# Six-axis floor robot with suction gripper

## Who needs it and why
Plants that load presses, machines and pallets want one floor-standing, six-axis robot arm for heavy tools and light panels. It comes with hoses and cables fitted, a tool changer and a suction gripper.

## Performance
- Payload 80 kg, tool included; reach 2061 mm from the turning axis to the wrist centre
- Load moments at the wrist: roll and bend 392 N m, twist 196 N m
- Speeds, turn to twist: 170, 140, 160, 230, 230, 350 deg/s
- Ranges of the bare arm: turn ±180, shoulder -90 to +135, elbow -80 to +206 against the lower arm, roll ±360, bend ±125, twist ±360 degrees
- Repeatability 0.1 mm at the tool flange

## Gripper
- Panels from 500 x 200 mm, up to 5 kg, held upright
- Strips from 400 x 40 mm, up to 0.5 kg, on the opposite side
- Tools change without an operator

## Site and interfaces
- Concrete floor; fixed parts within 700 x 900 mm, mating plugs excluded
- At most 750 kg, all fitted
- Indoors, 0 to 45 °C
- Separate control cabinet: 200 V three-phase motor supply, 4.5 kVA
- Air at 5 bar, port Rc 3/8
- Tool flange ISO 9409-1-80-6-M8

## Safety
- Every axis holds its load when power fails
- ISO 10218-1: mechanical stops on the first three axes, good for full load, speed and stretch

## Business
- 1,000 a year
- Middle of the market: price counts, but so do uptime and service
- We machine, cut gears, work sheet metal, weld, paint and assemble. Suppliers offer castings of every kind, forgings, extrusions, mouldings, heat treatment, drives, bearings, pneumatics and electronics.

---

## What 80 kg asks of each joint

The load weighs 785 N. At 392 N m its centre lies 0.5 m from the wrist centre, which is 325 mm ahead of a flange 175 mm out.

Links of 870 and 1025 mm, with a 210 mm elbow offset and the shoulder 145 mm ahead of the turning axis, give 145 + 870 + √(1025² + 210²) = 2061 mm.

Stretched level, with the load at the flange, the shoulder holds about 3600 N m. At the moment limit it holds 3600 + 785 x 0.325 = 3855 N m. The elbow then holds about 785 x 1.55 for the load and 335 for forearm and wrist, so 1550 N m. The links' masses are estimates.

## Keeping weight off a two-metre arm

| Choice | Alternative | Why it loses |
|---|---|---|
| Plain shoulder drive | Spring or gas balancer | By estimate the motor needs 3855 / 171 = 22.5 of its rated 23.5 N m unaided; a balancer adds pivots that must clear 225 degrees of travel |
| Wrist motors behind the elbow | Motors at the wrist | Three of 7.5 kg, 1.17 m further out, add 258 N m; the shoulder motor would need 24.1 N m |
| Shoulder ratio 171 | 128 | Even 3600 N m would take 28 N m to hold |
| Loom outside the lower arm | Loom through the shoulder | The loom is 42 mm thick, the shoulder reducer's bore 32 |
| Swinging stop on the turn axis | Fixed pin | A 25 mm dog and a 36 mm pin at radius 207 block 17 degrees of the full turn |

The lower arm is a hollow box on one side of the head, about 99 x 200 mm with 13 mm walls in its upper half. The shoulder's peak of 7840 N m puts about 25 MPa into it. One reducer with its own main bearings carries each end, and the arm can be hoisted on from the side.

## Six drives from four motor types

Each axis has a bought servo with brake and absolute encoder, and a bought cycloidal reducer. Motor speed is deg/s x total ratio / 6. The wrist has a 2 to 1 spur stage before its reducers, and its coupled axes add up to 153 rpm.

| Axis | Total ratio | Motor rpm, of 4500 | Load, N m | Rated / peak, N m |
|---|---|---|---|---|
| Turn | 135 | 3825 | no weight | 2000 / 4900 |
| Shoulder | 171 | 3990 | 3855 | 3136 / 7840 |
| Elbow | 150 | 4000 | 1550 | 1520 / 3800 |
| Roll | 94 | 3603 | 392 | 392 / 980 |
| Bend | 94 | 3680 | 392 | 392 / 980 |
| Twist | 62 | 3770 | 196 | 196 / 490 |

At full stretch the shoulder and elbow loads exceed their reducers' ratings but stay under half the peaks. That stays open: their life must be worked out for the buyer's cycle, which isn't known yet. If it is too short, larger reducers are needed, and the shoulder's would make the head heavier. The shoulder motor has only 4% to spare on estimated masses. The links must be weighed and its heating at 45 °C worked out; if it falls short, it must grow too. The shoulder's 43 N m brake holds 43 x 171 = 7350 N m.

## Three motions through a 102 mm forearm

Three motors drive nested shafts. The outer one turns the roll reducer. A 28 mm tube goes on to the bend axis, and a 17.5 mm tube inside it to the twist axis. Mitre gears turn both drives at the wrist centre, and three spur gears carry the twist drive down the side of the fork.

Splines with 0.025 mm of play per flank let any wrist slide onto any pair of tubes. The price of nested shafts is coupled axes, which the controller corrects, and play in the twist train, estimated at 3.5 minutes of arc. At 300 mm from the twist axis that is 0.3 mm.

## A full turn that still ends at a stop

The dog under the head meets a lever that swings 21 degrees each way between buffered pins. Buffers absorb a slow overrun. A full-speed hit bends the mild-steel lever round a pin, and the lever is then renewed.

With the load at the flange that hit brings about 2.9 kJ, and the lever takes about 3 kJ; both are estimates. At the moment limit the load adds ½ x 80 x (2.56² - 2.24²) x 2.97² = 0.54 kJ, which is too much. Before release the lever must take 2.9 + 0.54 = 3.44 kJ plus a margin for the error in both estimates, and dog, pins, head and base the higher force that comes with it. Shoulder and elbow have stop faces and a buffered pin just past their ranges.

## Power, air and a loom that can twist

Leads and air rise through a 50 mm bore in the turn axis. A loose loop about 1 m long in the base takes the half turn each way. The loom then runs over a tray, up the arm through two clamps and round the elbow; a conduit goes on to the tool.

The shoulder lead has 6 mm² cores, good for about 38 A at 45 °C if laid alone, and for less in the bundle. Holding 22.5 N m takes 22.5 x 39 / 23.5 = 37 A. Bunched with just one other loaded lead, it is good for about 38 x 0.8 = 30 A and would overheat. The elbow lead has 2.5 mm² cores, good for about 22 A alone. Holding 1550 N m takes 1550 / 150 x 21 / 12.7 = 17 A, but bunched with the loaded shoulder and bend leads it is good for only about 22 x 0.7 = 15 A. Before release both leads need thicker cores, chosen for 37 A and 17 A in the bundle at 45 °C, and the stiffer bundle must still fit the 50 mm bore and take the half turn each way in its loop. The model doesn't yet have these thicker cores or the stronger turn stop, head and base: it still has the 6 and 2.5 mm² cores and the lever that takes about 3 kJ.

## Materials and processes at 1,000 a year

Sand patterns pay at this volume; dies for castings this large do not. Most cast walls have 1 to 2 degrees of draft, and the large castings' machined faces start with about 3 to 6 mm of stock.

| Pieces | Material | Process and what it asks |
|---|---|---|
| Base, motor plates | grey iron | sand cast, milled; stiff and cheap, and only the small elbow motor plate rides on the arm |
| Turning head, lower arm, bearing sleeve, roll flange | ductile iron | sand cast; tougher where bending and shock pass |
| Elbow casing, roll housing, forearm, wrist castings | aluminium A356, T6 | sand cast; light where the lever is long; hardened washers at the link joints |
| Nested gears | 16MnCr5 | forged, hobbed, case hardened, seats ground |
| Pinions, cross gears, idler | 16MnCr5 | turned from bar, hobbed, case hardened, bores ground |
| Drive tubes, hubs, wrist shafts, stop pins | 42CrMo4 | sawn or turned; hubs broached through and welded to the tubes |
| Tool flange, trunnions | C45 | turned, seats ground |
| Floor plate | S235, 25.4 mm | plasma cut, drilled, tapped |
| Panels and brackets | mostly S235 | laser cut, bent where needed |
| Gripper frame | 6063-T6 profile, aluminium plates | sawn and laser cut; slots let the cups move |

Bearings, seals, changer, valves and cups are also bought.

## Two gripping faces on one frame

Six 50 mm cups face one way and span 410 x 162 mm. Four 25 mm cups face the other way and span 361 mm. At 66 N each the large cups pull 396 N. With friction of 0.5 they hold 198 N upright, against 5 x 19.6 = 98 N for a panel accelerated at 1 g. The small cups hold 68 x 0.5 = 34 N against 10 N.

## Building it from the floor up

The floor plate is anchored first, then the base comes with turn reducer and head fitted. Turn motor, shoulder drive, lower arm and elbow follow. The nested gears go in as a cartridge built on a bench. Next come both tubes, the forearm, and a complete wrist that slides onto the splines. Dress pack and gripper are last.

Most grease plugs can be reached from outside; the twist reducer's outlet lies behind the tool changer, which must come off first. A hatch brings the encoder battery out on its leads, so the sockets stay connected.

## Check against the brief

| Target | Verdict |
|---|---|
| 80 kg payload | To be tested for reducer life at full stretch; the shoulder motor's hold isn't shown; changer and gripper use 12 kg |
| Reach | Met, 2061 mm |
| Wrist moments | To be tested: the reducers are rated 420, 420 and 240 N m, but mitre gears and main bearings are still unproven |
| Speeds | Met: at most 4000 of 4500 rpm |
| Ranges | Met bare; conduit and gripper limit roll and twist to ±180, bend to -90 and +80 |
| Repeatability 0.1 mm | To be tested, once the play of all axes is summed; twist alone gives 0.05 mm at the flange's edge |
| Panels and strips | Sizes met; grip to be tested on real surfaces |
| Tool change | Changer locks by air and is rated 100 kg against 80; the tool stand it needs isn't in the model yet |
| Floor space | Met: about 600 x 790 of 700 x 900 mm; the anchors' hold in the concrete is to be worked out |
| Mass | Met: 555 + 82 + 20 = 657 of 750 kg |
| 200 V, 4.5 kVA | To be tested; mean draw estimated at 2.3 to 3.2 kW |
| 0 to 45 °C | Missed at 45 °C with the full load held at full stretch: even laid alone, the shoulder lead has less than 1 A to spare, and in the bundle it and the elbow lead fall short; the rest to be tested |
| Flange and air port | Met: six M8 on 80 mm with a 50 mm pilot, and Rc 3/8; flow at 5 bar through the one 8 mm feed tube is to be worked out |
| Holding without power | Met: the brakes hold 7350 N m against 3855 at the shoulder, 20 x 150 = 3000 against 1550 at the elbow, 12 x 94 = 1128 against 392 at roll and bend, 12 x 62 = 744 against 196 at twist; turn carries no weight |
| Hard stops | Turn missed at the moment limit, to be tested with the load at the flange; shoulder and elbow to be tested after impact energy and the strength of lugs, noses and pin are worked out |
| 1,000 a year | Processes suit it; machine hours and suppliers' capacity not yet worked out |
| Mid-market cost | Not costed |
| Uptime and service | Not shown: grease intervals and repair times are needed |

One more cost remains: some cut edges on the large castings need deburring by hand.

design.py (build123d, millimetres) builds the pieces and their assembly, and ends with product, the parts list, where each made piece names the folder of its shop programs. Its other words: bodies: what moves as one, the first standing still; joins: how the copies of a body hold; joints: a tree, each at 0 in the pose drawn; stops: copies that meet at the end of a range; loops: pins that close a linkage; couples: gears, screws, belts and cables; followers: pushed along until they touch; cables: drawn only; order: each copy with the way it comes from, and how far; show: about six seconds of the product at work; stands: false if it is held, hung or bolted down; mounted: what a wall, door or bench holds; pushed: stays until it is moved on; yearly: how many are made in a year; spec: the ratings, loads, sizes and flows of such a product; drives: what moves each axis; tools: tool points with their payload. Part 1 of 6:

FILE: design.py
"""Six-axis floor robot, 80 kg payload, 2061 mm reach, on its floor plate, with dress pack, tool changer and suction gripper.

Each link has its own frame: x along the shoulder axis to the robot's left, -y forward, z up.
"""
import math
from functools import cache
from typing import NamedTuple

from build123d import *


# ---------------------------------------------------------------- axes and pose
PLATE_T = 25.4
SHOULDER_AHEAD, SHOULDER_UP = 145, 540
ARM_LENGTH, ELBOW_OFFSET, FOREARM_LENGTH, WRIST_LENGTH = 870, 210, 1025, 175
POSE = {"turn": 6, "shoulder": 4, "elbow": 4, "roll": 0, "bend": -87.5, "twist": -72}
RANGE = {"turn": (-180, 180), "shoulder": (-90, 135), "elbow": (-80, 206), "roll": (-360, 360), "bend": (-125, 125), "twist": (-360, 360)}  # the elbow against the lower arm

BASE = Pos(0, 0, PLATE_T)
HEAD = BASE * Rot(0, 0, POSE["turn"])
SHOULDER = Pos(0, -SHOULDER_AHEAD, SHOULDER_UP)  # on the head
ARM = HEAD * SHOULDER * Rot(POSE["shoulder"], 0, 0)
ARM_TOP = Pos(0, 0, ARM_LENGTH)  # on the arm
ELBOW = ARM * ARM_TOP * Rot(-POSE["elbow"], 0, 0)
ROLL_AXIS = Pos(0, 0, ELBOW_OFFSET)  # on the elbow casing
ROLL = ELBOW * ROLL_AXIS
WRIST_CENTRE = Pos(0, -FOREARM_LENGTH, 0)  # on the forearm
WRIST = ROLL * WRIST_CENTRE
FORK = WRIST * Rot(-90 - POSE["bend"], 0, 0)
TOOL = FORK * Pos(0, 0, -WRIST_LENGTH) * Rot(0, 0, POSE["twist"])

DRAFT = 1.2
LEAD_IN = 0.5  # chamfer on turned edges and bore mouths
PLATE_BEVEL = 1  # round the top of the floor plate
PILOT_PLAY = 0.06  # comes off each spigot
TIGHT = 0.01  # of bearings and gears on their seats
PITCH = {3: 0.5, 4: 0.7, 5: 0.8, 6: 1, 8: 1.25, 10: 1.5, 12: 1.75, 16: 2, 20: 2.5}  # ISO 261
TAP_DRILL = {3: 2.5, 4: 3.3, 5: 4.2, 6: 5, 8: 6.8, 10: 8.5, 12: 10.2, 16: 14, 20: 17.5}
CLEARANCE = {3: 3.4, 4: 4.5, 5: 5.5, 6: 6.6, 8: 9, 10: 11, 12: 13.5, 16: 17.5, 20: 22}  # ISO 273, medium
COUNTERBORE = {3: 6.5, 4: 8, 5: 10, 6: 11, 8: 14.5, 10: 17.5, 12: 20, 16: 26}
CAP_HEAD = {3: (5.5, 2.5), 4: (7, 3), 5: (8.5, 4), 6: (10, 5), 8: (13, 6), 10: (16, 8), 12: (18, 10), 16: (24, 14), 20: (30, 17)}  # ISO 4762: head, key
WASHER, WASHER_T = {6: (6.4, 11), 8: (8.4, 15)}, 1.6  # ISO 7092: bore, outside


# ---------------------------------------------------------------- work planes and patterns
def facing(way, at=0):
    """The work plane that looks along an axis, at that coordinate. Its own axes: +X (y, z), -X (-y, z), +Y (z, x), -Y (x, z), +Z (x, y), -Z (x, -y)."""
    first, normal = {"+X": ((0, 1, 0), (1, 0, 0)), "-X": ((0, -1, 0), (-1, 0, 0)), "+Y": ((0, 0, 1), (0, 1, 0)),
                     "-Y": ((1, 0, 0), (0, -1, 0)), "+Z": ((1, 0, 0), (0, 0, 1)), "-Z": ((1, 0, 0), (0, 0, -1))}[way]
    return Plane(tuple(abs(n) * at for n in normal), first, normal)


ALONG_X, ALONG_Y, FRONT = facing("+X"), facing("+Y"), facing("-Y")


def polar(radius, angle):
    return radius * math.cos(math.radians(angle)), radius * math.sin(math.radians(angle))


def radial(angle, radius, along, plane=Plane.XY):
    """The work plane that looks outward from the plane's normal; its x runs along that normal."""
    return Plane(plane.location * Plane((*polar(radius, angle), along), (0, 0, 1), (*polar(1, angle), 0)).location)


def circle_of(count, diameter, start=0, spread=(0,)):
    """Places on a bolt circle; with spread, a group at each."""
    return [polar(diameter / 2, start + 360 * k / count + a) for k in range(count) for a in spread]


def oblong(u0, u1, v0, v1, r=0):
    return [(u0, v0, r), (u1, v0, r), (u1, v1, r), (u0, v1, r)]


def centred(size, r=0, u=0, less=0):
    a, b = (side / 2 - less for side in size)
    return oblong(u - a, u + a, -b, b, r)


def mirrored(half):
    """A whole outline from its half at u > 0."""
    return [*half, *((-p[0], *p[1:]) for p in reversed(half))]


def octagon(across, corner, r=0):
    a, b = across / 2, across / 2 - corner
    return mirrored([(b, -a, r), (a, -b, r), (a, b, r), (b, a, r)])


class Holes(NamedTuple):
    """Like holes that enter at a work plane and run against its normal."""
    plane: Plane
    at: list
    d: float
    depth: float  # of the full diameter
    through: bool = False
    thread: float = 0  # major diameter
    thread_depth: float = 0
    pitch: float = 0
    sink_d: float = 0  # counterbore
    sink: float = 0
    reamed: bool = False

    def moved(self, place):
        return self._replace(plane=Plane(place * self.plane.location))

    @property
    def from_behind(self):
        """Through holes, as drilled from their far end."""
        plane = self.plane.offset(-self.depth)
        return self._replace(plane=Plane(plane.origin, plane.x_dir, -plane.z_dir), at=[(u, -v) for u, v in self.at], sink=0)

    @property
    def drill(self):
        return round(self.d - self.reamed * (0.2 if self.d <= 13 else 0.5), 1)

    def places(self, z=0):
        return [self.plane.location * Pos(u, v, z) for u, v in self.at]


class Bolts(NamedTuple):
    """A screwed joint. The plane is the joint's face, and looks toward the heads."""
    plane: Plane
    at: list
    size: int
    length: int
    grip: float  # from the face to the heads
    sink: float = 0  # depth of the counterbores
    nut: float = 0  # thickness of the second piece, if the hole goes through it
    washer: float = 0  # thickness of the washers, which is part of the grip

    def moved(self, place):
        return self._replace(plane=Plane(place * self.plane.location))

    def places(self, frame=Location()):
        return [frame * self.plane.location * Pos(u, v, self.grip) for u, v in self.at]

    @property
    def clear(self):
        top = self.grip + (self.sink or -self.washer)
        holes = Holes(self.plane.offset(top), self.at, CLEARANCE[self.size], top, True)
        return holes._replace(sink_d=WASHER[self.size][1] + 1 if self.washer else COUNTERBORE[self.size], sink=self.sink + self.washer) if self.sink else holes

    @property
    def for_nuts(self):
        """Plain holes in the second piece, which has nuts behind it."""
        return Holes(self.plane, self.at, CLEARANCE[self.size], self.nut, True)

    def nut_places(self, frame):
        return [frame * place for place in self.for_nuts.from_behind.places()]

    @property
    def tapped(self):
        pitch = PITCH[self.size]
        thread = math.ceil(self.length - self.grip + 1.6 * pitch)
        return Holes(self.plane, self.at, TAP_DRILL[self.size], self.nut or thread + 1.6 * pitch, bool(self.nut), self.size, self.nut or thread, pitch)


class Seat(NamedTuple):
    """A machined round: bore, recess or spot face. It enters at the plane and runs against its normal."""
    plane: Plane
    d: float
    depth: float
    at: tuple = (0, 0)
    lead_in: float = 0

    def moved(self, place):
        return self._replace(plane=Plane(place * self.plane.location))


def grease_port(plane, at, wall):
    return Holes(plane, at, 9, wall, True, 10, min(wall, 12), 1)


def dowel_hole(plane, at, d, depth, through=False):
    return Holes(plane, at, d, depth, through, reamed=True)


def zero_hole(plane, at, depth=8):
    """One of a pair across a joint: the two tapered pins of the mastering gauge seat in both only at the axis's zero"""
    return Holes(plane, [at], 4, depth)


class Sheet(NamedTuple):
    """A sheet-metal piece: its flat outline on a plane, and bends (u, angle) across it."""
    t: float
    outline: list
    plane: Plane = Plane.XY
    bends: tuple = ()
    holes: tuple = ()  # Holes, where they lie after bending
    windows: tuple = ()  # outlines in the flat

    @property
    def radius(self):
        return math.ceil(1.25 * self.t)

    def allowance(self, angle):
        return math.radians(abs(angle)) * (self.radius + 0.43 * self.t)

    def hinge(self, k):
        u, angle = self.bends[k]
        return Vector(u - self.allowance(angle) / 2, 0, self.t + self.radius if angle > 0 else -self.radius)

    def panel(self, k):
        """Where the flat lies after k bends."""
        place = self.plane.location
        for i, (_, angle) in enumerate(self.bends[:k]):
            place = place * Pos(self.hinge(i)) * Rot(0, -angle, 0) * Pos(-self.hinge(i)) * Pos(-self.allowance(angle), 0, 0)
        return place


class Teeth(NamedTuple):
    """Involute teeth, 20 degrees, of a spur gear or a spline, from z0 to z1."""
    module: float
    count: int
    z0: float = 0
    z1: float = 0
    backlash: float = 0.03  # comes off each tooth

    @property
    def tip(self):
        return self.module * (self.count + 2)

    def between(self, z0, z1):
        return self._replace(z0=z0, z1=z1)


class Keyway(NamedTuple):
    """For a parallel key, on the +x side of a shaft, from z0 to z1."""
    shaft: float
    width: float
    depth: float
    z0: float
    z1: float


class Shaft(NamedTuple):
    """A turned piece along z. Outside and inside are read z, diameter, z, diameter, ..., z."""
    outside: tuple
    inside: tuple = ()
    teeth: tuple = ()
    keyways: tuple = ()
    thread: tuple = ()  # diameter, pitch, from, to
    holes: tuple = ()


class Hub(NamedTuple):
    """The splined end of a drive tube, with its countersunk mouth at z = 0. Behind the spline it is bored wider than the broach, which passes right through."""
    d: float
    spline: Teeth
    depth: float  # of the spline
    bore: float
    mouth: float
    relief: float
    spigot: float  # centres it in the tube, and backs the weld
    ground: bool = False  # as one with the tube, for seals and bearings to run on

    @property
    def seam(self):
        return self.depth + 12  # keeps the weld's heat from the spline

    @property
    def end(self):
        return self.seam + 4


class Tube(NamedTuple):
    """A drive tube along z, with a hub welded to each end; z0 and z1 are the hubs' mouths."""
    stock: float
    wall: float
    z0: float
    z1: float
    hub: Hub

    @property
    def ends(self):
        return self.z0 + self.hub.seam, self.z1 - self.hub.seam

    @property
    def sockets(self):
        return [dowel_hole(facing(way, z), [(0, 0)], self.hub.spigot, self.hub.end - self.hub.seam + 1) for way, z in zip(("-Z", "+Z"), self.ends)]

    def hub_places(self, frame):
        return [frame * Pos(0, 0, self.z0), frame * facing("-Z", self.z1).location]


# ---------------------------------------------------------------- floor plate and base
FOOT_T, FOOT_RELIEF, BASE_TOP, BOX_BACK, BOX_HALF, STOP_PAD = 30, 6, 180, 378, 118, 229
BOX_INSIDE, BOX_SILL = BOX_HALF - 22, 24
PAD_HALF, PAD_FRONT, PAD_BACK = 128, 196, 372  # the stop pad straddles the connector box, and keeps outside the dog's path
PAD_OUTLINE = mirrored([(42, 222, 40), (100, PAD_FRONT, 10), (PAD_HALF, PAD_FRONT, 8), (PAD_HALF, PAD_BACK, 8)])
FOOT_HALF = [(95, -209, 15), (124, -228, 8), (184, -228, 12), (228, -188, 12), (228, -119, 12), (207, -84, 15)]
FOOT_OUTLINE = mirrored([*FOOT_HALF, *((u, -v, r) for u, v, r in reversed(FOOT_HALF))])
FOOT_BOLTS = Bolts(facing("+Z"), [(x, y) for x in (-160, 160) for y in (-192.5, 192.5)], 20, 55, FOOT_T + 1, nut=PLATE_T)
FOOT_HOLES = Holes(facing("+Z", FOOT_T), FOOT_BOLTS.at, 22, FOOT_T, True, sink_d=39, sink=2)
FOOT_SPARE_HOLES = Holes(facing("+Z", FOOT_T), [(x, y) for x in (-192.5, 192.5) for y in (-110, 110)], 22, FOOT_T, True)
FOOT_DOWELS = dowel_hole(facing("-Z"), [(-195, 183), (195, -183)], 12, FOOT_T, True)
EARTH_SEAT = Seat(FOOT_HOLES.plane, FOOT_HOLES.sink_d, FOOT_HOLES.sink, (-197, 172))  # left bare of paint
EARTH_BOLT = Bolts(EARTH_SEAT.plane.offset(-EARTH_SEAT.depth), [EARTH_SEAT.at], 8, 20, 1.5)
ANCHORS = [(x, y - 15) for x in (-255, 255) for y in (-300, 0, 300)]
FLOOR_PLATE = Sheet(PLATE_T, oblong(-300, 300, -360, 330, 4), facing("+Z", -PLATE_T), holes=(Holes(facing("+Z"), ANCHORS, 18, PLATE_T, True), FOOT_BOLTS.tapped))
BASE_BORE = Seat(facing("+Z", BASE_TOP), 296, 42, lead_in=1)
BASE_ZERO = zero_hole(facing("+X", 175), (0, 165))
DRAIN_ANGLE, DRAIN_UP, DRAIN_LENGTH = 20, 129, 40  # the grease of axis 1 leaves at the foot of its reducer
TURN_DRAIN = grease_port(radial(DRAIN_ANGLE, BASE_BORE.d / 2, DRAIN_UP), [(0, 0)], 9)
DRAIN_WAY = Holes(TURN_DRAIN.plane.offset(29), [(0, 0)], 18, 29, True)
BRACKET_T, STOUT_T, LOOM_D, CONDUIT_D, CLAMP_HIGH, LINER_HALF = 3.04, 4.76, 42, 38, 27, 43
CLAMP_BOLTS = Bolts(Plane.XY, [(0, -34), (0, 34)], 5, 16, 4, nut=BRACKET_T)
HATCH_UP = 97
BASE_CLAMP = Plane((BOX_INSIDE, 230, HATCH_UP), (0, -1, 0), (-1, 0, 0)).location  # takes the harness's pull and twist off the sockets; its screws face the hatch
WALL_CLAMP_BOLTS = CLAMP_BOLTS._replace(length=12, nut=0)  # into a casting
BASE_CLAMP_BOLTS = WALL_CLAMP_BOLTS._replace(nut=16).moved(BASE_CLAMP)
BASE_CLAMP_WAYS = Holes(BASE_CLAMP_BOLTS.tapped.from_behind.plane.offset(16), CLAMP_BOLTS.at, 6.6, 16)  # for drill and tap


class Socket(NamedTuple):
    """A rectangular panel housing, u from the middle of the panel; each pair is a width and a height."""
    u: float
    flange: tuple
    holes: tuple
    shell: tuple
    window: tuple

    @property
    def bolts(self):
        return Bolts(Plane.XY, [p[:2] for p in centred(self.holes)], 4, 8, 4, nut=PANEL_T)

    @property
    def place(self):
        return PANEL_FACE.location * Pos(self.u, 0, PANEL_T)


PANEL_T, PANEL_UP = 4.76, 92  # connector box and all in it
PANEL_FACE = Plane((0, BOX_BACK, PANEL_UP), (-1, 0, 0), (0, 1, 0))
PANEL_BOLTS = Bolts(PANEL_FACE, [(u, v) for u in (-104, 104) for v in (-71, 71)], 6, 16, PANEL_T)
POWER_SOCKET = Socket(-56, (90, 124), (65, 110), (82, 94), (71, 86))  # housing size 32B
ENCODER_SOCKET = Socket(28, (43, 140), (32, 130), (42, 119), (35, 112))  # size 24B; 84 between them leaves room for both plugs' levers
SOCKETS = (POWER_SOCKET, ENCODER_SOCKET)
EARTH_STUD = Bolts(Plane(PANEL_FACE.location * Pos(76, -27) * Rot(180, 0, 90)), [(0, 0)], 8, 20, EARTH_BOLT.grip, nut=PANEL_T)  # a lug on each side, on bare metal
AIR_INLET = Holes(PANEL_FACE.offset(PANEL_T), [(76, -51)], 20.5, PANEL_T, True)
HATCH_FACE = Plane((-122, 284, HATCH_UP), (0, -1, 0), (-1, 0, 0))  # the hatch brings the battery out with it, and opens the way to the harness clamp
HATCH_WINDOW, HATCH_SEAT = centred((128, 84), 8), centred((200, 120))
HATCH_BOLTS = Bolts(HATCH_FACE, [p[:2] for p in centred((144, 96))], 6, 16, PANEL_T)
BOARD_SIZE, BOARD_T, STANDOFF = (44, 80), 1.6, 10
BOARD_HOLES = [(u, v) for u in (-17, 17) for v in (-35, 35)]
BOARD_PLUG, CELL_X = (11, 22), -7
CELL_HOLES = [(CELL_X + side * 6, side * 23.25) for side in (-1, 1)]
BOARD_PLACE = HATCH_FACE.location * Pos(0, 0, -STANDOFF) * Rot(0, 180, -90)
BOARD_BOLTS = Bolts(Plane(BOARD_PLACE), BOARD_HOLES, 3, 6, BOARD_T)
STANDOFF_HOLES = Bolts(Plane(BOARD_PLACE).offset(-STANDOFF), BOARD_HOLES, 3, 3, 0, nut=PANEL_T).tapped
BATTERY_HATCH = Sheet(PANEL_T, centred((162, 114), 8), HATCH_FACE, holes=(HATCH_BOLTS.clear, STANDOFF_HOLES))
CONNECTOR_PANEL = Sheet(PANEL_T, centred((226, 162), 6), PANEL_FACE, holes=(PANEL_BOLTS.clear, *(s.bolts.moved(s.place).tapped for s in SOCKETS), AIR_INLET, EARTH_STUD.tapped),
                        windows=tuple(centred(s.window, 4, s.u) for s in SOCKETS))


# ---------------------------------------------------------------- servo motors and their plates
class Plug(NamedTuple):
    """A motor's angled power plug. Its nut stands on z = 0 and its lead leaves toward +x"""
    size: int
    nut: int
    neck: int
    gland: int
    mouth: tuple
    pad: int  # on the motor

    @property
    def thread(self):
        return Holes(facing("+Z", 8), [(0, 0)], self.size, 8, True, self.size, 8, 1.5)


SMALL_PLUG, LARGE_PLUG = Plug(26, 32, 27, 22, (32, 0, 24), 40), Plug(40, 46, 38, 26, (36, 0, 26), 50)


class Motor(NamedTuple):
    """The flange's face lies on z = 0 and the shaft points to -z."""
    square: int
    corner: int
    pilot: float
    bolt_circle: int
    bolt: int
    flange: int
    shaft: int
    shaft_length: int
    key: int
    end_thread: int
    across: int
    stator_end: int
    brake_end: int
    end: int
    encoder: int
    seal: tuple = ()  # in its nose, if it has no plate
    plug: Plug = SMALL_PLUG


LARGE_MOTOR = Motor(180, 18, 114.3, 200, 12, 20, 35, 55, 10, 8, 164, 112, 176, 204, 96, plug=LARGE_PLUG)
ELBOW_MOTOR = Motor(130, 15, 110, 145, 8, 12, 28, 45, 8, 8, 122, 100, 158, 185, 80)
WRIST_MOTOR = Motor(130, 15, 110, 145, 8, 12, 22, 40, 6, 6, 122, 80, 133, 160, 80, (30, 47, 7))
MOTOR_PLATE_T, MOTOR_PLATE_SPIGOT, SEAL_WIDTH = 28, 96, 12.5


def motor_bolts(motor, nut=0):
    """Through the motor's flange and its plate, whose underside is z = 0."""
    return Bolts(Plane.XY, circle_of(4, motor.bolt_circle, 45), motor.bolt, {12: 65, 8: 55}[motor.bolt], MOTOR_PLATE_T + motor.flange, nut=nut)


def plate_bolts(motor):
    return Bolts(Plane.XY, circle_of(2, motor.square - 2, 26), 6, 30, 21, MOTOR_PLATE_T - 21)


def plate_seats(motor, seal):
    top = facing("+Z", MOTOR_PLATE_T)
    return [Seat(top, motor.pilot, 6, lead_in=LEAD_IN), Seat(top.offset(-6), seal, 14, lead_in=LEAD_IN), Seat(top.offset(-20), seal - 8, MOTOR_PLATE_T - 15)]


LARGE_SEAL, ELBOW_SEAL = (50, 72), (42, 60)

# ---------------------------------------------------------------- axis 1 and the turning head
TURN_FLANGE_T, HEAD_UNDER, DECK_UNDER, DECK_TOP, PLATFORM_TOP, TURN_MOTOR_SEAT = 29, 240, 253, 291, 328, 395
TURN_MOTOR_ANGLE, TURN_MOTOR_OFF = 33.75, 130
TURN_MOTOR_AT = polar(TURN_MOTOR_OFF, TURN_MOTOR_ANGLE)
TURN_PLATE = Pos(*TURN_MOTOR_AT, TURN_MOTOR_SEAT) * Rot(0, 0, 90)
TURN_CASE_BOLTS = Bolts(facing("+Z", BASE_TOP), circle_of(12, 322, 15), 12, 55, TURN_FLANGE_T)
TURN_CARRIER_BOLTS = Bolts(facing("-Z", HEAD_UNDER), circle_of(16, 244, -TURN_MOTOR_ANGLE)[1:], 12, 55, 35, 85)
TURN_DOWEL = dowel_hole(facing("+Z", HEAD_UNDER), [(-90, 0)], 10, 13)  # in the carrier
DOWEL_SLOT, DOWEL_SLOT_DEEP = centred((TURN_DOWEL.d + 3, TURN_DOWEL.d + PILOT_PLAY), TURN_DOWEL.d / 2, TURN_DOWEL.at[0][0]), 14  # it points at the pilot, so the dowel only clocks the head
MOTOR_BLOCK_BACK, MOTOR_BLOCK_DRAFT = TURN_MOTOR_AT[1] + 96, 1.05
MOTOR_BLOCK_FRONT = -30  # stands clear of the shoulder's wall, which bears on the platform alone
HEAD_CLAMP = Pos(0, MOTOR_BLOCK_BACK) * Rot(0, 0, -MOTOR_BLOCK_DRAFT) * Pos(150, 0, 345) * Rot(-90, 0, 0)  # behind the motor of axis 1, which leaves the loom a long free run to the arm
HEAD_CLAMP_BOLTS = WALL_CLAMP_BOLTS.moved(HEAD_CLAMP)
TURN_PILOT = Seat(facing("-Z", HEAD_UNDER), 70, 8, lead_in=1)
HARNESS_BORE = 50
TURN_MOTOR_BORE = Seat(facing("+Z", TURN_MOTOR_SEAT), MOTOR_PLATE_SPIGOT, 7, TURN_MOTOR_AT, LEAD_IN)
NEEDLES = (28, 35, 16)  # needle bearing HK2816
TURN_NEEDLE_SEAT = Seat(TURN_PILOT.plane, NEEDLES[1] - 2 * TIGHT, NEEDLES[2] + 1, polar(TURN_MOTOR_OFF, -TURN_MOTOR_ANGLE), LEAD_IN)  # the input gear meshes on one side only, and is borne just above its teeth
TURN_GEAR_WAY = Seat(TURN_PILOT.plane, 30, 38, TURN_NEEDLE_SEAT.at)
TURN_GREASE_R = 90
TURN_GREASE_WAY = Holes(TURN_PILOT.plane, [polar(TURN_GREASE_R, -DRAIN_ANGLE)], 10.2, 36, True)  # from the gear's room into the reducer
TURN_PORT = grease_port(facing("+X", 202), [(36, 346)], 20)  # inlet
DECK_OUTLINE = mirrored([(66, -226, 120), (120, -199, 20), (186, -196, 22), (203, -160, 20), (204, -112), (226, -60, 120), (228, 30, 120), (206, 112, 40), (150, 200, 120), (56, 246, 120)])
LUGS, LUG_END, PLATFORM_END = ((-128, -88), (58, 98)), 232, 195
LUG_BOLTS = [Bolts(facing(way, side * LUG_END), [(side * (a + b) / 2, z) for a, b in LUGS for z in (273, 311)], 12, 20, 0) for way, side in (("+X", 1), ("-X", -1))]
LIMIT_HOLES = Holes(facing("-Z", DECK_UNDER), [polar(213, a) for a in (45, 135, -135, -120, -62, 120, 177, 191, 3, -9)], 14, DECK_TOP - DECK_UNDER, True)

# ---------------------------------------------------------------- axis 2 and the lower arm
RING_R, RING_FACE, RING_BACK, SHOULDER_FLANGE, SHOULDER_FLOOR, SHOULDER_MOTOR_SEAT, SHROUD_END = 172, -70, 7, -42, -8, 10, 88
RING_FRONT, RING_REAR, RING_TOP = -SHOULDER_AHEAD - RING_R, RING_R - SHOULDER_AHEAD, SHOULDER_UP + RING_R
WALL_OUTLINE = [(RING_FRONT, RING_TOP, RING_R - 1), (RING_FRONT, 490, RING_R), (-252, 356, 40), (-251, 308, 40), (-227, 254, 6), (-36, 254, 6), (-36, 410, 10), (RING_REAR, 468, 150), (RING_REAR, RING_TOP, RING_R - 1)]
SHROUD_POCKET = [(-340, 760), (-340, 560), (-301, 560), (-301, 492, 150), (-236, 352, 40), (-150, 333, 30), (-30, 333), (-30, 394), (60, 394), (60, 760)]
NOSE_OUTLINE, NOSE_SIDES = [(-240, 374), (-284, 318, 5), (-236, 282), (-220, 330)], (-71, -38)
OVERRUN = 2  # degrees from the end of a range to its hard stop
REAR_NOSE_OUTLINE = [(-8, 450), (88, 476, 6), (88, 505, 3), (10, 508)]
SHOULDER_SEATS = [s.moved(SHOULDER) for s in (Seat(facing("-X", RING_FACE), 327, SHOULDER_FLANGE - RING_FACE, lead_in=LEAD_IN), Seat(facing("-X", SHOULDER_FLANGE), 284, SHOULDER_FLOOR - SHOULDER_FLANGE, lead_in=1))]
SHOULDER_MOTOR_BORE = Seat(facing("+X", SHOULDER_MOTOR_SEAT), MOTOR_PLATE_SPIGOT, SHOULDER_MOTOR_SEAT - SHOULDER_FLOOR, lead_in=LEAD_IN).moved(SHOULDER)
SHOULDER_PLATE = SHOULDER * facing("+X", SHOULDER_MOTOR_SEAT).location * Rot(0, 0, -90)
SHOULDER_CASE_BOLTS = Bolts(facing("-X", SHOULDER_FLANGE), circle_of(16, 304, 5), 12, 55, 30).moved(SHOULDER)
SHOULDER_MOTOR_BOLTS = motor_bolts(LARGE_MOTOR, SHOULDER_MOTOR_SEAT - SHOULDER_FLOOR).moved(SHOULDER_PLATE)
HEAD_PORT = grease_port(facing("+X", RING_BACK), [(0, 130)], RING_BACK - SHOULDER_FLOOR).moved(SHOULDER)
HEAD_ZEROS = [zero_hole(facing("+X", 228), (0, 272)), zero_hole(facing("+Y", RING_REAR), (SHOULDER_UP, -25))]
SWITCH_LUG_HOLE = Holes(facing("-X", -14), [(190, RING_TOP + 9)], 6.6, 14, True)
TRAY_PAD = 331
TRAY_BOLTS = Bolts(facing("+Z", TRAY_PAD), [(-175, 80), (-132, 80)], 8, 16, 3.04)

HUB_RIM, HUB_FLOOR, SHOULDER_OUTPUT, HUB_SKIRT = -214, -172, -135, -92
TOP_FACE, ELBOW_OUTPUT, TOP_SKIRT, TOP_R = -210, -175, -147, 108
ELBOW_ZERO_DROP = 22  # the zero holes lie between two screws of the reducer
ARM_ROWS = [(0, -208, -112, 146), (50, -214, -111, 142), (110, -245, -108, 122), (180, -249, -103, 104), (265, -251, -110, 100), (340, -257, -133, 100),
            (400, -270, -158, 100), (460, -285, -180, 100), (540, -296, -196, 100), (700, -297, -198, 100), (780, -297, -192, 102), (880, -297, -180, 106)]  # z, outer x, inner x, half width
HAUNCH_ROWS = [(4, -184, -100, 174), (70, -184, -100, 161), (140, -188, -101, 134), (210, -196, -108, 108), (290, -206, -128, 88)]
ARM_ROOM_ROWS = [(96, -226, -178, 70), (150, -233, -176, 82), (215, -237, -128, 87), (275, -238, -126, 87), (340, -244, -147, 87), (400, -257, -172, 87),
                 (460, -272, -194, 87), (540, -283, -209, 87), (700, -284, -211, 87), (750, -283, -216, 78), (806, -280, -220, 68)]
SHOULDER_OUTER_BOLTS = Bolts(facing("-X", SHOULDER_OUTPUT), circle_of(3, 216, 90, (-30, -18, -6, 6, 18, 30)), 10, 40, 25, 12)
SHOULDER_INNER_BOLTS = Bolts(facing("-X", SHOULDER_OUTPUT), circle_of(3, 156, 90, (-13, 13)), 16, 45, 20, 17)
ELBOW_OUTER_BOLTS = Bolts(facing("-X", ELBOW_OUTPUT), circle_of(3, 140, 30, (-27, -9, 9, 27)), 12, 30, 14, 24).moved(ARM_TOP)
ELBOW_INNER_BOLTS = Bolts(facing("-X", ELBOW_OUTPUT), circle_of(3, 94, 30, (-13, 13)), 10, 30, 14, 24).moved(ARM_TOP)
ARM_SEATS = [Seat(facing("+X", HUB_SKIRT), 292, 37), Seat(facing("+X", SHOULDER_OUTPUT + 6), 245, 6, lead_in=1),
             Seat(facing("+X", TOP_SKIRT), 166, TOP_SKIRT - ELBOW_OUTPUT, (0, ARM_LENGTH), 1), Seat(facing("+X", ELBOW_OUTPUT), 40, 4, (0, ARM_LENGTH))]
SHOULDER_WAYS, ELBOW_WAYS = circle_of(3, 124, 270), circle_of(3, 146, 90)  # grease passes through the carriers beside their cranks
ARM_PORTS = [grease_port(facing("-X", HUB_FLOOR), SHOULDER_WAYS[:1], SHOULDER_OUTPUT - HUB_FLOOR),
             grease_port(facing("-X", TOP_FACE - 3), ELBOW_WAYS[:1], ELBOW_OUTPUT - TOP_FACE + 3)._replace(sink_d=20, sink=8, thread_depth=20).moved(ARM_TOP)]
RIM_HOLES = Bolts(facing("-X", HUB_RIM - 3), [polar(149, angle) for angle in (0, 180, 235, 305)], 6, 12, 0).tapped  # in the bosses on the rim, for a cover
ARM_ZEROS = [zero_hole(facing("+Y", 175), (0, -112), 12), zero_hole(facing("+Y", TOP_R + 2), (ARM_LENGTH - ELBOW_ZERO_DROP, -158))]
LOWER_PAD, UPPER_PAD, SIDE_PAD = (-258, 288), (-302, 522), (-309, 687)  # x, z
LOWER_BRACKET_BOLTS, UPPER_BRACKET_BOLTS = (Bolts(facing("-X", x), [(-45, z), (45, z)], 6, 12, 3.04) for x, z in (LOWER_PAD, UPPER_PAD))

# ---------------------------------------------------------------- axis 3 and the elbow casing
ELBOW_FLANGE, ELBOW_FLOOR, ELBOW_MOTOR_SEAT, BARREL_END = -98, -79, -62, 47
CASING_FRONT, CASING_BACK, CASING_WALL, CASING_TOP, CASING_SIDE = -162, 85, 22, ELBOW_OFFSET + 134, -136
ELBOW_PLATE = facing("+X", ELBOW_MOTOR_SEAT).location
ELBOW_CASE_BOLTS = Bolts(facing("-X", ELBOW_FLANGE), circle_of(16, 218), 10, 40, 22)
ELBOW_MOTOR_BOLTS = motor_bolts(ELBOW_MOTOR, ELBOW_MOTOR_SEAT - ELBOW_FLOOR).moved(ELBOW_PLATE)
ELBOW_SEAT = Seat(facing("-X", ELBOW_FLANGE), 198, ELBOW_FLOOR - ELBOW_FLANGE, lead_in=1)
ELBOW_MOTOR_BORE = Seat(facing("-X", ELBOW_FLOOR), MOTOR_PLATE_SPIGOT, ELBOW_MOTOR_SEAT - ELBOW_FLOOR)
ELBOW_MOTOR_FLOOR = Seat(facing("+X", ELBOW_MOTOR_SEAT + 3), 168, 3)
CASING_MOUTH = Seat(facing("-Y", CASING_FRONT), 200, 10, lead_in=1).moved(ROLL_AXIS)
PINION, WHEEL = (Teeth(2, count, backlash=0.08) for count in (28, 56))  # each mesh stays free with its centres 0.2 too close
MOTOR_OFF = PINION.module * (PINION.count + WHEEL.count) / 2
MOTOR_STEP = 20 * 360 / WHEEL.count  # whole teeth, so that each pinion slides in past the other wheels
MOTOR_ANGLE = {"roll": 270, "bend": MOTOR_STEP - 90, "twist": 270 - MOTOR_STEP}  # about the forearm, from the top toward +x
WHEEL_FACE, WHEEL_WIDTH = {"roll": 7, "bend": 26, "twist": 45}, 15
WRIST_MOTOR_PLACE = {axis: facing("+Y", CASING_BACK).location * Pos(*polar(MOTOR_OFF, angle)) * Rot(0, 0, 90 * (axis == "twist")) for axis, angle in MOTOR_ANGLE.items()}
WRIST_MOTOR_BORES = [Seat(Plane(ROLL_AXIS * place), WRIST_MOTOR.pilot, 6, lead_in=LEAD_IN) for place in WRIST_MOTOR_PLACE.values()]
WRIST_MOTOR_BOLTS = [Bolts(Plane(ROLL_AXIS * place), circle_of(4, WRIST_MOTOR.bolt_circle, 45), 8, 25, WRIST_MOTOR.flange) for place in WRIST_MOTOR_PLACE.values()]
GEAR_BOX_OUTLINE = [(-152, -70, 14), (-118, -74, 10), (-74, -118, 60), (-24, -138, 30), (121, -138, 16), (121, -66, 40), (125, 0, 120), (121, 66, 40), (121, 138, 16), (-24, 138, 30), (-74, 118, 60), (-118, 74, 10), (-152, 70, 14)]
CASING_PORT = grease_port(facing("+Z", CASING_TOP), [(0, -20)], 20)
CASING_DRAIN = grease_port(facing("+X", 73), [(-110, 18)], 25)._replace(sink_d=16, sink=9, thread_depth=22)  # at the bottom of the hollow
ELBOW_PORT = grease_port(facing("+X", ELBOW_MOTOR_SEAT), [(0, -75)], ELBOW_MOTOR_BOLTS.nut)._replace(thread_depth=ELBOW_MOTOR_BOLTS.nut)
ELBOW_STOP = dowel_hole(facing("-X", CASING_SIDE), [(92, 115)], 25, 60)
CASING_ZERO = zero_hole(facing("+Y", 121), (-ELBOW_ZERO_DROP, -85))
CLIP_HOLES = Bolts(facing("-Y", -146), [(-58, 8), (-58, 28)], 5, 8, 0).tapped

# ---------------------------------------------------------------- axis 4 and the nested drive shafts (z of a turned piece is y of the forearm)
ROLL_FLANGE_FACE, ROLL_HOUSING_FRONT, ROLL_REDUCER_BACK, ROLL_OUTPUT, FOREARM_ROOT = -177, -250, -185, -268, -345
SLEEVE_SEAT = CASING_FRONT + 8
ROLL_HOUSING_BOLTS = Bolts(facing("-Y", CASING_FRONT), circle_of(8, 232, 22.5), 8, 30, 14, 1, washer=WASHER_T)
ROLL_DOWEL_ANGLE = 225
ROLL_DOWEL = dowel_hole(facing("-Y", CASING_FRONT), [polar(116, ROLL_DOWEL_ANGLE)], 8, 11)
ROLL_HOUSING_DOWEL = dowel_hole(facing("-Y", ROLL_FLANGE_FACE), ROLL_DOWEL.at, 8, CASING_FRONT - ROLL_FLANGE_FACE, True)
ROLL_CASE_BOLTS = Bolts(facing("-Y", ROLL_HOUSING_FRONT), circle_of(16, 158), 6, 35, 14)
SLEEVE_BOLTS = Bolts(facing("+Z", SLEEVE_SEAT), circle_of(14, 118), 5, 16, 7)
ROLL_OUTPUT_BOLTS = Bolts(facing("-Z", ROLL_OUTPUT), circle_of(18, 88), 8, 25, 12)
FOREARM_FLANGE_T, FOREARM_CIRCLE = 20, 123
FOREARM_BOLTS = Bolts(facing("-Z", FOREARM_ROOT), circle_of(4, FOREARM_CIRCLE, 45, (-15, 0, 15)), 8, 35, FOREARM_FLANGE_T + WASHER_T, washer=WASHER_T)
ROOT_DOWEL, ROOT_DOWEL_WAY = (dowel_hole(facing(way, FOREARM_ROOT), [(FOREARM_CIRCLE / 2, 0)], ROLL_DOWEL.d, depth) for way, depth in (("-Z", ROLL_DOWEL.depth), ("+Y", 12)))
ROLL_GALLERIES = (-192, -234)
ROLL_PORTS = grease_port(radial(101.25, 95, 0, ALONG_Y), [(y, 0) for y in ROLL_GALLERIES], 23)  # inlet and outlet, at the two ends of the reducer and between two of its screws
ROLL_HOUSING = Shaft((ROLL_HOUSING_FRONT, 182, ROLL_HOUSING_FRONT + 8, 256, CASING_FRONT, CASING_MOUTH.d - PILOT_PLAY, SLEEVE_SEAT), (ROLL_HOUSING_FRONT, 146, ROLL_REDUCER_BACK + 2, 84, SLEEVE_SEAT))
ROLL_SPLINE, BEND_SPLINE, TWIST_SPLINE = Teeth(1, 40), Teeth(0.7, 30), Teeth(0.7, 17)
SPLINE_PLAY = 0.025  # on each flank: a sliding fit, so that any wrist goes onto any tubes
BEARING_SLEEVE = Shaft((-162, 84 - PILOT_PLAY, SLEEVE_SEAT, 132, SLEEVE_SEAT + 7, 104, -1), (-162, 68 - 3 * TIGHT, -150, 62, -130, 62, -60, 83, -15, 90 - 3 * TIGHT, -1), holes=(SLEEVE_BOLTS.clear.from_behind,))
RETAINER_T, BEND_BEARINGS = 3.04, 10.5  # the ring that holds the bend gear's two bearings in the roll gear, and where their cups meet
RETAINER_BOLTS = Bolts(facing("-Z", WHEEL_FACE["roll"] + WHEEL_WIDTH), circle_of(6, 93), 3, 18, WHEEL_WIDTH, nut=RETAINER_T)
BEARING_RETAINER = Sheet(RETAINER_T, centred((104, 104), 51.5), facing("+Z", RETAINER_BOLTS.plane.origin.Z), holes=(Holes(RETAINER_BOLTS.plane, [(0, 0)], 44, RETAINER_T, True), RETAINER_BOLTS.tapped))
ROLL_GEAR = Shaft((-210, ROLL_SPLINE.tip, -190, 37, -178, 45, -167, 42.5, -164, 45 + TIGHT, -146, 54, -20, 65 + 3 * TIGHT, 2, 74, 7, WHEEL.tip, 22), (-210, 31, -22, 43, -1, 47 - TIGHT, 22),
                  (ROLL_SPLINE.between(-210, -190), WHEEL.between(7, 22)), thread=(45, 1.5, -178, -167), holes=(RETAINER_BOLTS.clear.from_behind,))
TWIST_RETAINER_BOLTS = Bolts(facing("-Z", WHEEL_FACE["bend"] + WHEEL_WIDTH), circle_of(4, 80, 45), 3, 10, 7, WHEEL_WIDTH - 7, RETAINER_T)  # a like ring holds the twist gear's bearing in the bend gear
TWIST_RETAINER = Sheet(RETAINER_T, centred((91, 91), 45), facing("+Z", TWIST_RETAINER_BOLTS.plane.origin.Z), holes=(Holes(TWIST_RETAINER_BOLTS.plane, [(0, 0)], 31, RETAINER_T, True), TWIST_RETAINER_BOLTS.tapped))
BEND_GEAR = Shaft((-47, BEND_SPLINE.tip, -27, 19, -18, 25, -5.5, 22.5, -2.5, 25 + TIGHT, 25.5, 33, 26, WHEEL.tip, 41), (-47, 14.5, -15, 16 - 2 * TIGHT, 28, 27, 31, 35 - TIGHT, 41),
                  (BEND_SPLINE.between(-47, -27), WHEEL.between(26, 41)), thread=(25, 1.5, -18, -5.5), holes=(TWIST_RETAINER_BOLTS.clear,))
TWIST_GEAR = Shaft((-78, TWIST_SPLINE.tip, -64, 10, -56, 14, 28.5, 17 + TIGHT, 29.9, 16.2, 31, 17 + TIGHT, 41, 22, 45, WHEEL.tip, 60), teeth=(TWIST_SPLINE.between(-78, -64), WHEEL.between(45, 60)))
PINION_BACK = CASING_BACK - 6
PINIONS = {axis: Shaft((face - 1, PINION.tip, face + WHEEL_WIDTH + 1, 38, PINION_BACK), (face - 1, WRIST_MOTOR.shaft, PINION_BACK), (PINION.between(face - 1, face + WHEEL_WIDTH + 1),)) for axis, face in WHEEL_FACE.items()}
PINION_KEYWAY = (WRIST_MOTOR.key, 13.8)  # DIN 6885: width, floor from the axis
PINION_SCREW = {"roll": 55, "bend": 35, "twist": 20}
ROLL_FLANGE = Shaft((FOREARM_ROOT, 142, ROLL_OUTPUT), (FOREARM_ROOT, 106, ROLL_OUTPUT - 12, 52, ROLL_OUTPUT), holes=(ROLL_OUTPUT_BOLTS.clear, FOREARM_BOLTS.tapped, ROOT_DOWEL))
ZERO_SLOT = (6.35, 3)  # the grooves in roll flange and roll housing that take the stepped mastering key: width, depth
ZERO_PAD, ZERO_SLOT_END = -101, -218

# ---------------------------------------------------------------- forearm and wrist
WRIST_JOINT = 132  # behind the wrist centre
FOREARM_TIP, FOREARM_D, FOREARM_WALL = WRIST_JOINT - FOREARM_LENGTH, 102, 9
FOREARM_PADS, FOREARM_PAD_TOP = (-556, -800), 64
FOREARM_SEAT_FLOOR, FOREARM_SEAT_WIDTH = 51.5, 14
FOREARM_PAD_HOLES = Bolts(facing("+Z", FOREARM_PAD_TOP), [(0, y + a) for y in FOREARM_PADS for a in (-20, 20)], 8, 10, 0).tapped  # for equipment
WRIST_FLANGE_T, WRIST_CIRCLE = 11, 106
WRIST_BOLTS = Bolts(facing("-Y", WRIST_JOINT), circle_of(2, WRIST_CIRCLE, 90, (-25.5, -8.5, 8.5, 25.5)), 8, 30, WRIST_FLANGE_T + WASHER_T, washer=WASHER_T)
TIP_DOWEL = dowel_hole(facing("-Y", FOREARM_TIP), [(WRIST_CIRCLE / 2, 0)], ROLL_DOWEL.d, ROLL_DOWEL.depth)
TIP_DOWEL_WAY = dowel_hole(facing("+Y", WRIST_JOINT), [(0, WRIST_CIRCLE / 2)], ROLL_DOWEL.d, 16, True)
WRIST_SEAT_FLOOR = 40
NECK_BORE = Seat(facing("+Y", WRIST_JOINT), 52 - TIGHT, WRIST_JOINT - 50, lead_in=LEAD_IN)
NECK_THROAT = Seat(facing("+Y", 50), 48, 6)
NECK_END, SHIM_T = 122, 0.5  # back of the rear neck bearing; a picked shim lies between it and the forearm's pilot
FOREARM_PILOT_END = NECK_END + SHIM_T - FOREARM_LENGTH
FOREARM_SEAL_BORE = Seat(facing("-Y", FOREARM_PILOT_END), 47, 26, lead_in=LEAD_IN)
BEND_FLANGE, BEND_OUTPUT, TRUNNION_FACE, CAP_FACE = -64, -102, 42, -52
BEND_SEAT = Seat(facing("-X", BEND_FLANGE), 110, 13, lead_in=LEAD_IN)
BEND_CASE_BOLTS = Bolts(facing("-X", BEND_FLANGE), circle_of(12, 131, 15), 6, 25, 12)
CAP_BORE = Seat(facing("-Y", CAP_FACE), 42, 40)
CAP_BOLTS = Bolts(facing("-Y", CAP_FACE), [(x, z) for x in (-21, 21) for z in (-21, 21)], 4, 12, 4.76)
FRONT_CAP = Sheet(4.76, oblong(-28, 28, -28, 28, 7), facing("-Y", CAP_FACE), holes=(CAP_BOLTS.clear,))
RING_OUTER, RING_INNER, COVER_FACE, WRIST_R = -86, -68, -118, 94
BEND_OUTPUT_BOLTS = Bolts(facing("-Z", BEND_OUTPUT), circle_of(16, 94), 6, 20, 9.5, 6.5, washer=WASHER_T)
BEND_COVER_BOLTS = Bolts(facing("-Z", RING_OUTER), circle_of(12, 169, 15), 6, 18, 8.5, 10.5, washer=WASHER_T)
BEND_COVER_OUTSIDE = [(120, COVER_FACE), (2 * WRIST_R, -93), (2 * WRIST_R, RING_OUTER - 0.5), (2 * WRIST_R - 1, RING_OUTER), (151 - PILOT_PLAY, RING_OUTER), (151 - PILOT_PLAY, RING_OUTER + 2.5), (150, RING_OUTER + 3)]

BEND_COVER_RELIEF = [(0, BEND_OUTPUT - 3), (68, BEND_OUTPUT - 3), (70, BEND_OUTPUT)]  # as cast
BEND_COVER_INSIDE = [*BEND_COVER_RELIEF, (108, BEND_OUTPUT), (108, BEND_OUTPUT + 2.5), (109, BEND_OUTPUT + 3), (122, BEND_OUTPUT + 3), (144, -88), (144, RING_OUTER + 3)]
BEND_COVER_PORT = grease_port(facing("-Z", COVER_FACE), [(0, 0)], BEND_OUTPUT - 3 - COVER_FACE)
JACKING_HOLES = Holes(facing("-Z", -104), circle_of(2, 169, -120) + circle_of(2, 169, -90), 5, 18, True, 6, 18, 1, 11, 10)
GAUGE_HOLES = Bolts(facing("-Z", COVER_FACE), circle_of(2, 110, 11.25), 4, 6, 0).tapped
BOX_INNER, BOX_FLOOR, BOX_FACE, FORK_END, FORK_HALF, CROSS_DROP = 44, 58, 80, -132, 57, 96
BOX_OUTLINE = mirrored([(40, FORK_END + 0.5, 5), (52, -100, 40), (52, 30, 6), (36, 45, 6)])
BOX_POCKET = mirrored([(31, -127, 30), (31, -36, 8), (41, -15, 20), (41, 15, 20), (28.5, 40.5, 7)])
GEAR_COVER_T = 9
GEAR_COVER_BOLTS = Bolts(facing("+X", BOX_FACE), [(side * y, z) for side in (-1, 1) for y, z in ((42, 28), (42, -42), (38, -112))], 5, 12, 3.5, GEAR_COVER_T - 3.5)
GEAR_COVER_PORT = grease_port(facing("+X", BOX_FACE + GEAR_COVER_T), [(0, -72)], GEAR_COVER_T)
WRIST_PORT = grease_port(facing("+Z", 44), [(-8, 0)], 10)
TWIST_PORT = grease_port(facing("+Y", FORK_HALF), [(-114, 0)], 36)  # inlet; the outlet is in the middle of the tool flange
WRIST_ZERO = zero_hole(facing("-Z", -73), (-50, 0))
MARK_PAD, MARK_LUG = -76, 51  # on the fork, for the pointers of axes 6 and 5
FORK_ZEROS = [zero_hole(facing("+Y", WRIST_R), (0, -77)), zero_hole(facing("-X", MARK_PAD), (0, -112))]
MARK_HOLES = Bolts(facing("-X", MARK_PAD), [(-9, -112), (9, -112)], 3, 6, 0).tapped
MARK_BOLTS = Bolts(facing("+Z", MARK_LUG), [(52, -6), (52, 6)], 3, 6, 0)
FORK_RING_BORE = Seat(facing("-X", RING_OUTER), 151, 62, lead_in=LEAD_IN)
SUPPORT_BEARING, SUPPORT_PROUD = (60, 78, 10), 0.2  # its outer ring stands proud of the pocket's floor, so that the clamp plate squeezes it
SUPPORT_FACE = BOX_FLOOR + SUPPORT_PROUD
SUPPORT_SHOULDER = SUPPORT_FACE - SUPPORT_BEARING[2]
SUPPORT_SEATS = [Seat(facing("+X", BOX_FLOOR), SUPPORT_BEARING[1] - 3 * TIGHT, BOX_FLOOR - SUPPORT_SHOULDER, lead_in=LEAD_IN), Seat(facing("+X", SUPPORT_SHOULDER), 72, 6)]
SUPPORT_BOLTS = Bolts(facing("+X", BOX_FLOOR), mirrored([(24, -35), (24, 35)]), 3, 10, SUPPORT_PROUD + RETAINER_T)
SUPPORT_CLAMP = Sheet(RETAINER_T, mirrored([(27.5, -39.6, 6), (40, -14.5, 20), (40, 14.5, 20), (27.5, 39.6, 6)]), facing("+X", SUPPORT_FACE),
                      holes=(Holes(SUPPORT_BOLTS.clear.plane, [(0, 0)], 73, RETAINER_T, True), SUPPORT_BOLTS.clear._replace(depth=RETAINER_T)))
UPPER_CROSS, IDLER_AXIS, LOWER_CROSS = (Pos(0, 0, -drop) * ALONG_X.location for drop in (0, CROSS_DROP / 2, CROSS_DROP))
TRUNNION_BOLTS = Bolts(facing("+Z", TRUNNION_FACE), circle_of(2, 52, 90, (-35, 35)), 4, 25, 18)
TRUNNION_BORE = Seat(facing("+X", TRUNNION_FACE), 44, 28, lead_in=LEAD_IN)
LOWER_SEATS = [Seat(facing("+X", BOX_FLOOR), 61, BOX_FLOOR - TRUNNION_FACE, (0, -CROSS_DROP)), Seat(facing("+X", TRUNNION_FACE), 44, 37, (0, -CROSS_DROP), LEAD_IN)]
TWIST_SEATS = [Seat(facing("-Z", FORK_END), 70, 5, lead_in=LEAD_IN), Seat(facing("-Z", FORK_END + 5), 44, 25)]
IDLER_BORE = Seat(facing("+X", BOX_FLOOR), 12, 11.5, (0, -CROSS_DROP / 2))
IDLER_SEAT = Seat(facing("-X", BOX_FACE), 10, 5.5, (0, -CROSS_DROP / 2), LEAD_IN)  # in the gear cover, for the pin's other end
CROSS_TEETH = Teeth(1.5, 32, 66, 77, 0.045)  # each mesh stays free with its centres 0.12 too close
BEND_MITRE, TWIST_MITRE = (2, 30, 10, 42, 46, 34), (2, 18, 8, 32, 21, 12)  # module, teeth, face width, mounting distance, hub, bore
MITRE_BACKLASH = 0.02  # off each tooth; the shim behind each mitre gear is picked to give it
GEAR_SEAT = 12 + 2 * TIGHT  # the press carries the torque of axis 6, and the keys only back it up
TRUNNION = Shaft((32, 44 - PILOT_PLAY / 2, TRUNNION_FACE, 60 - 2 * TIGHT, 60), (32, 35 - 2 * TIGHT, 43, 30, 49, 35 - 2 * TIGHT, 60), holes=(TRUNNION_BOLTS.clear,))  # the support bearing floats on it
MITRE_FRONT, MITRE_KEYWAY = 13.89, Keyway(12, 4, 2.5, 17.5, 31.5)  # the small mitre gears' front face, from the cones' tip
MITRE_BOLT = Bolts(facing("-Z", 16), [(0, 0)], 4, 12, 18 - MITRE_FRONT)  # draws the gear against its shoulder, under a washer
CROSS_SHAFT = Shaft((16, GEAR_SEAT, 32.2, 15 + TIGHT, 60, 20, 65, GEAR_SEAT, 77.1, 11.5, 78.2, 12 - TIGHT, 79.5), keyways=(MITRE_KEYWAY, Keyway(12, 4, 2.5, 65.1, 81.5)), holes=(MITRE_BOLT.tapped,))
CROSS_GEAR = Shaft((65, 20, 66, CROSS_TEETH.tip, 77), (65, 12, 77), (CROSS_TEETH,))
CROSS_KEYWAY = (4, 7.8)
IDLER = Shaft((66, CROSS_TEETH.tip, 77, 42, 79.5), (66, 28, 67, 32 - TIGHT, 77, 33.7, 78.3, 32.2, 79.5), (CROSS_TEETH,))
IDLER_PIN = Shaft((BOX_INNER + 3, IDLER_BORE.d + 2 * TIGHT, BOX_FLOOR, 16, 67, 12 + TIGHT, 77, 11.5, 78.1, 12 + TIGHT, 79.5, IDLER_SEAT.d - TIGHT, BOX_FACE + 5))
# The press of its mitre gear closes the sleeve's front bore to a sliding fit. A pilot on sleeve and stub finds each tube before the spline does.
# A ring nut clamps the outer rings of the stub's bearing pair against a shoulder in the sleeve, and the mitre screw their inner rings; the tail bearing floats
STUB_FRONT, STUB_SHOULDER, STUB_TAIL = TWIST_MITRE[3], 42, 96
SLEEVE_NOSE, SLEEVE_RELIEF, NUT_FACE, NUT_THREAD = 25, 30, 23, (26, 1)
NUT_SLOT = (3.175, 1.5)  # four, for a tube spanner: width, depth
STUB_NUT = Shaft((NUT_FACE, NUT_THREAD[0], SLEEVE_RELIEF, 23.8, STUB_FRONT), (NUT_FACE, 21.6, STUB_FRONT), thread=(*NUT_THREAD, SLEEVE_RELIEF, NUT_FACE))
SLEEVE_THREAD = (*NUT_THREAD, SLEEVE_NOSE, SLEEVE_RELIEF)
BEND_SLEEVE = Shaft((SLEEVE_NOSE, 34 + 3 * TIGHT, 42, 40 + TIGHT / 2, 57, 44, 115, 40 + TIGHT / 2, NECK_END, 30, 134, 19, 149, BEND_SPLINE.tip, 167, 19, 172),
                    (SLEEVE_NOSE, NUT_THREAD[0], SLEEVE_RELIEF, 26.3, STUB_FRONT, 24 + 2 * TIGHT, STUB_SHOULDER, 21.2, STUB_TAIL - 2, 21 + TIGHT, STUB_TAIL + 5, 20, STUB_TAIL + 7, 14.5, 172),
                    (BEND_SPLINE.between(149, 167),), (Keyway(34, 4, 2.5, 27, 41),))
TWIST_STUB = Shaft((16, GEAR_SEAT, 32.2, 15 + TIGHT / 2, STUB_SHOULDER, 17.5, 60, 16.6, STUB_TAIL, 15 + TIGHT / 2, STUB_TAIL + 4, 14, 176, 10, 184, TWIST_SPLINE.tip, 198, 10, 204), teeth=(TWIST_SPLINE.between(184, 198),), keyways=(MITRE_KEYWAY,), holes=(MITRE_BOLT.tapped,))
TUBE_TRACK = (ROLL_OUTPUT - 24, ROLL_OUTPUT + 24)  # where the bend tube is hardened, under its needle bearing and seal
BEND_TUBE = Tube(28.575, 4.3, 134.5 - FOREARM_LENGTH, -18.5, Hub(NEEDLES[0], BEND_SPLINE, 33, 20, 24.5, 22.9, 25, ground=True))
TWIST_TUBE = Tube(17.462, 3.2, 176.5 - FOREARM_LENGTH, -56.5, Hub(17.5, TWIST_SPLINE, 22, 11, 15, 13.8, 15.5))
TWIST_CASE_BOLTS = Bolts(facing("-Z", FORK_END), circle_of(4, 122, 45, (-11, 0, 11)), 5, 25, 13)

# ---------------------------------------------------------------- tool flange, ISO 9409-1-80-6-M8; its face is z = 0
FLANGE_T = 16
FLANGE_BOLTS = Bolts(facing("-Z", FLANGE_T), circle_of(12, 63, 15), 5, 20, 10, 6)
ARM_PLATE_T, CHANGER_JOINT, CHANGER_END = 4.76, -68, -97
TOOL_BOLTS = Bolts(facing("-Z"), circle_of(6, 80, 30), 8, 30, 17, -CHANGER_JOINT - 17, FLANGE_T)
TOOL_DOWELS = (dowel_hole(facing("-Z"), [(40, 0)], 8, FLANGE_T, True), dowel_hole(facing("-Z"), [(-40, 0)], 6, 10))
TOOL_FLANGE = Shaft((0, 100, 6, 108, 13, 94, FLANGE_T), (0, 50, 8, 30, FLANGE_T), holes=(FLANGE_BOLTS.clear, TOOL_BOLTS.tapped, *TOOL_DOWELS))
FLANGE_ZERO = zero_hole(facing("-X", -54), (0, 9.5), 5)
TWIST_OUTLET = grease_port(facing("-Z", FLANGE_T - 4), [(0, 0)], 9)

# ---------------------------------------------------------------- dress pack
HEAD_TRAY = Sheet(BRACKET_T, [(0, 0, 6), (221, 0), (227, 0, 6), (266, 56, 8), (266, 84, 8), (227, 122, 6), (221, 122), (0, 122, 6)], Plane((-114, 184, TRAY_PAD), (-1, 0, 0), (0, 0, 1)), ((205, 90),))
LOWER_BRACKET = Sheet(BRACKET_T, oblong(0, 205, -82, 82, 6), Plane((LOWER_PAD[0], 0, LOWER_PAD[1] + 20), (0, 0, -1), (-1, 0, 0)), ((45, 35), (72, -35)))
UPPER_BRACKET = Sheet(BRACKET_T, oblong(0, 215, -82, 82, 6), Plane((UPPER_PAD[0], 0, UPPER_PAD[1] - 97), (0, 0, 1), (-1, 0, 0)), ((125, 35), (152, -35), (195, -35)))
LOWER_CLAMP = LOWER_BRACKET.panel(2) * Pos(131, 0, BRACKET_T)
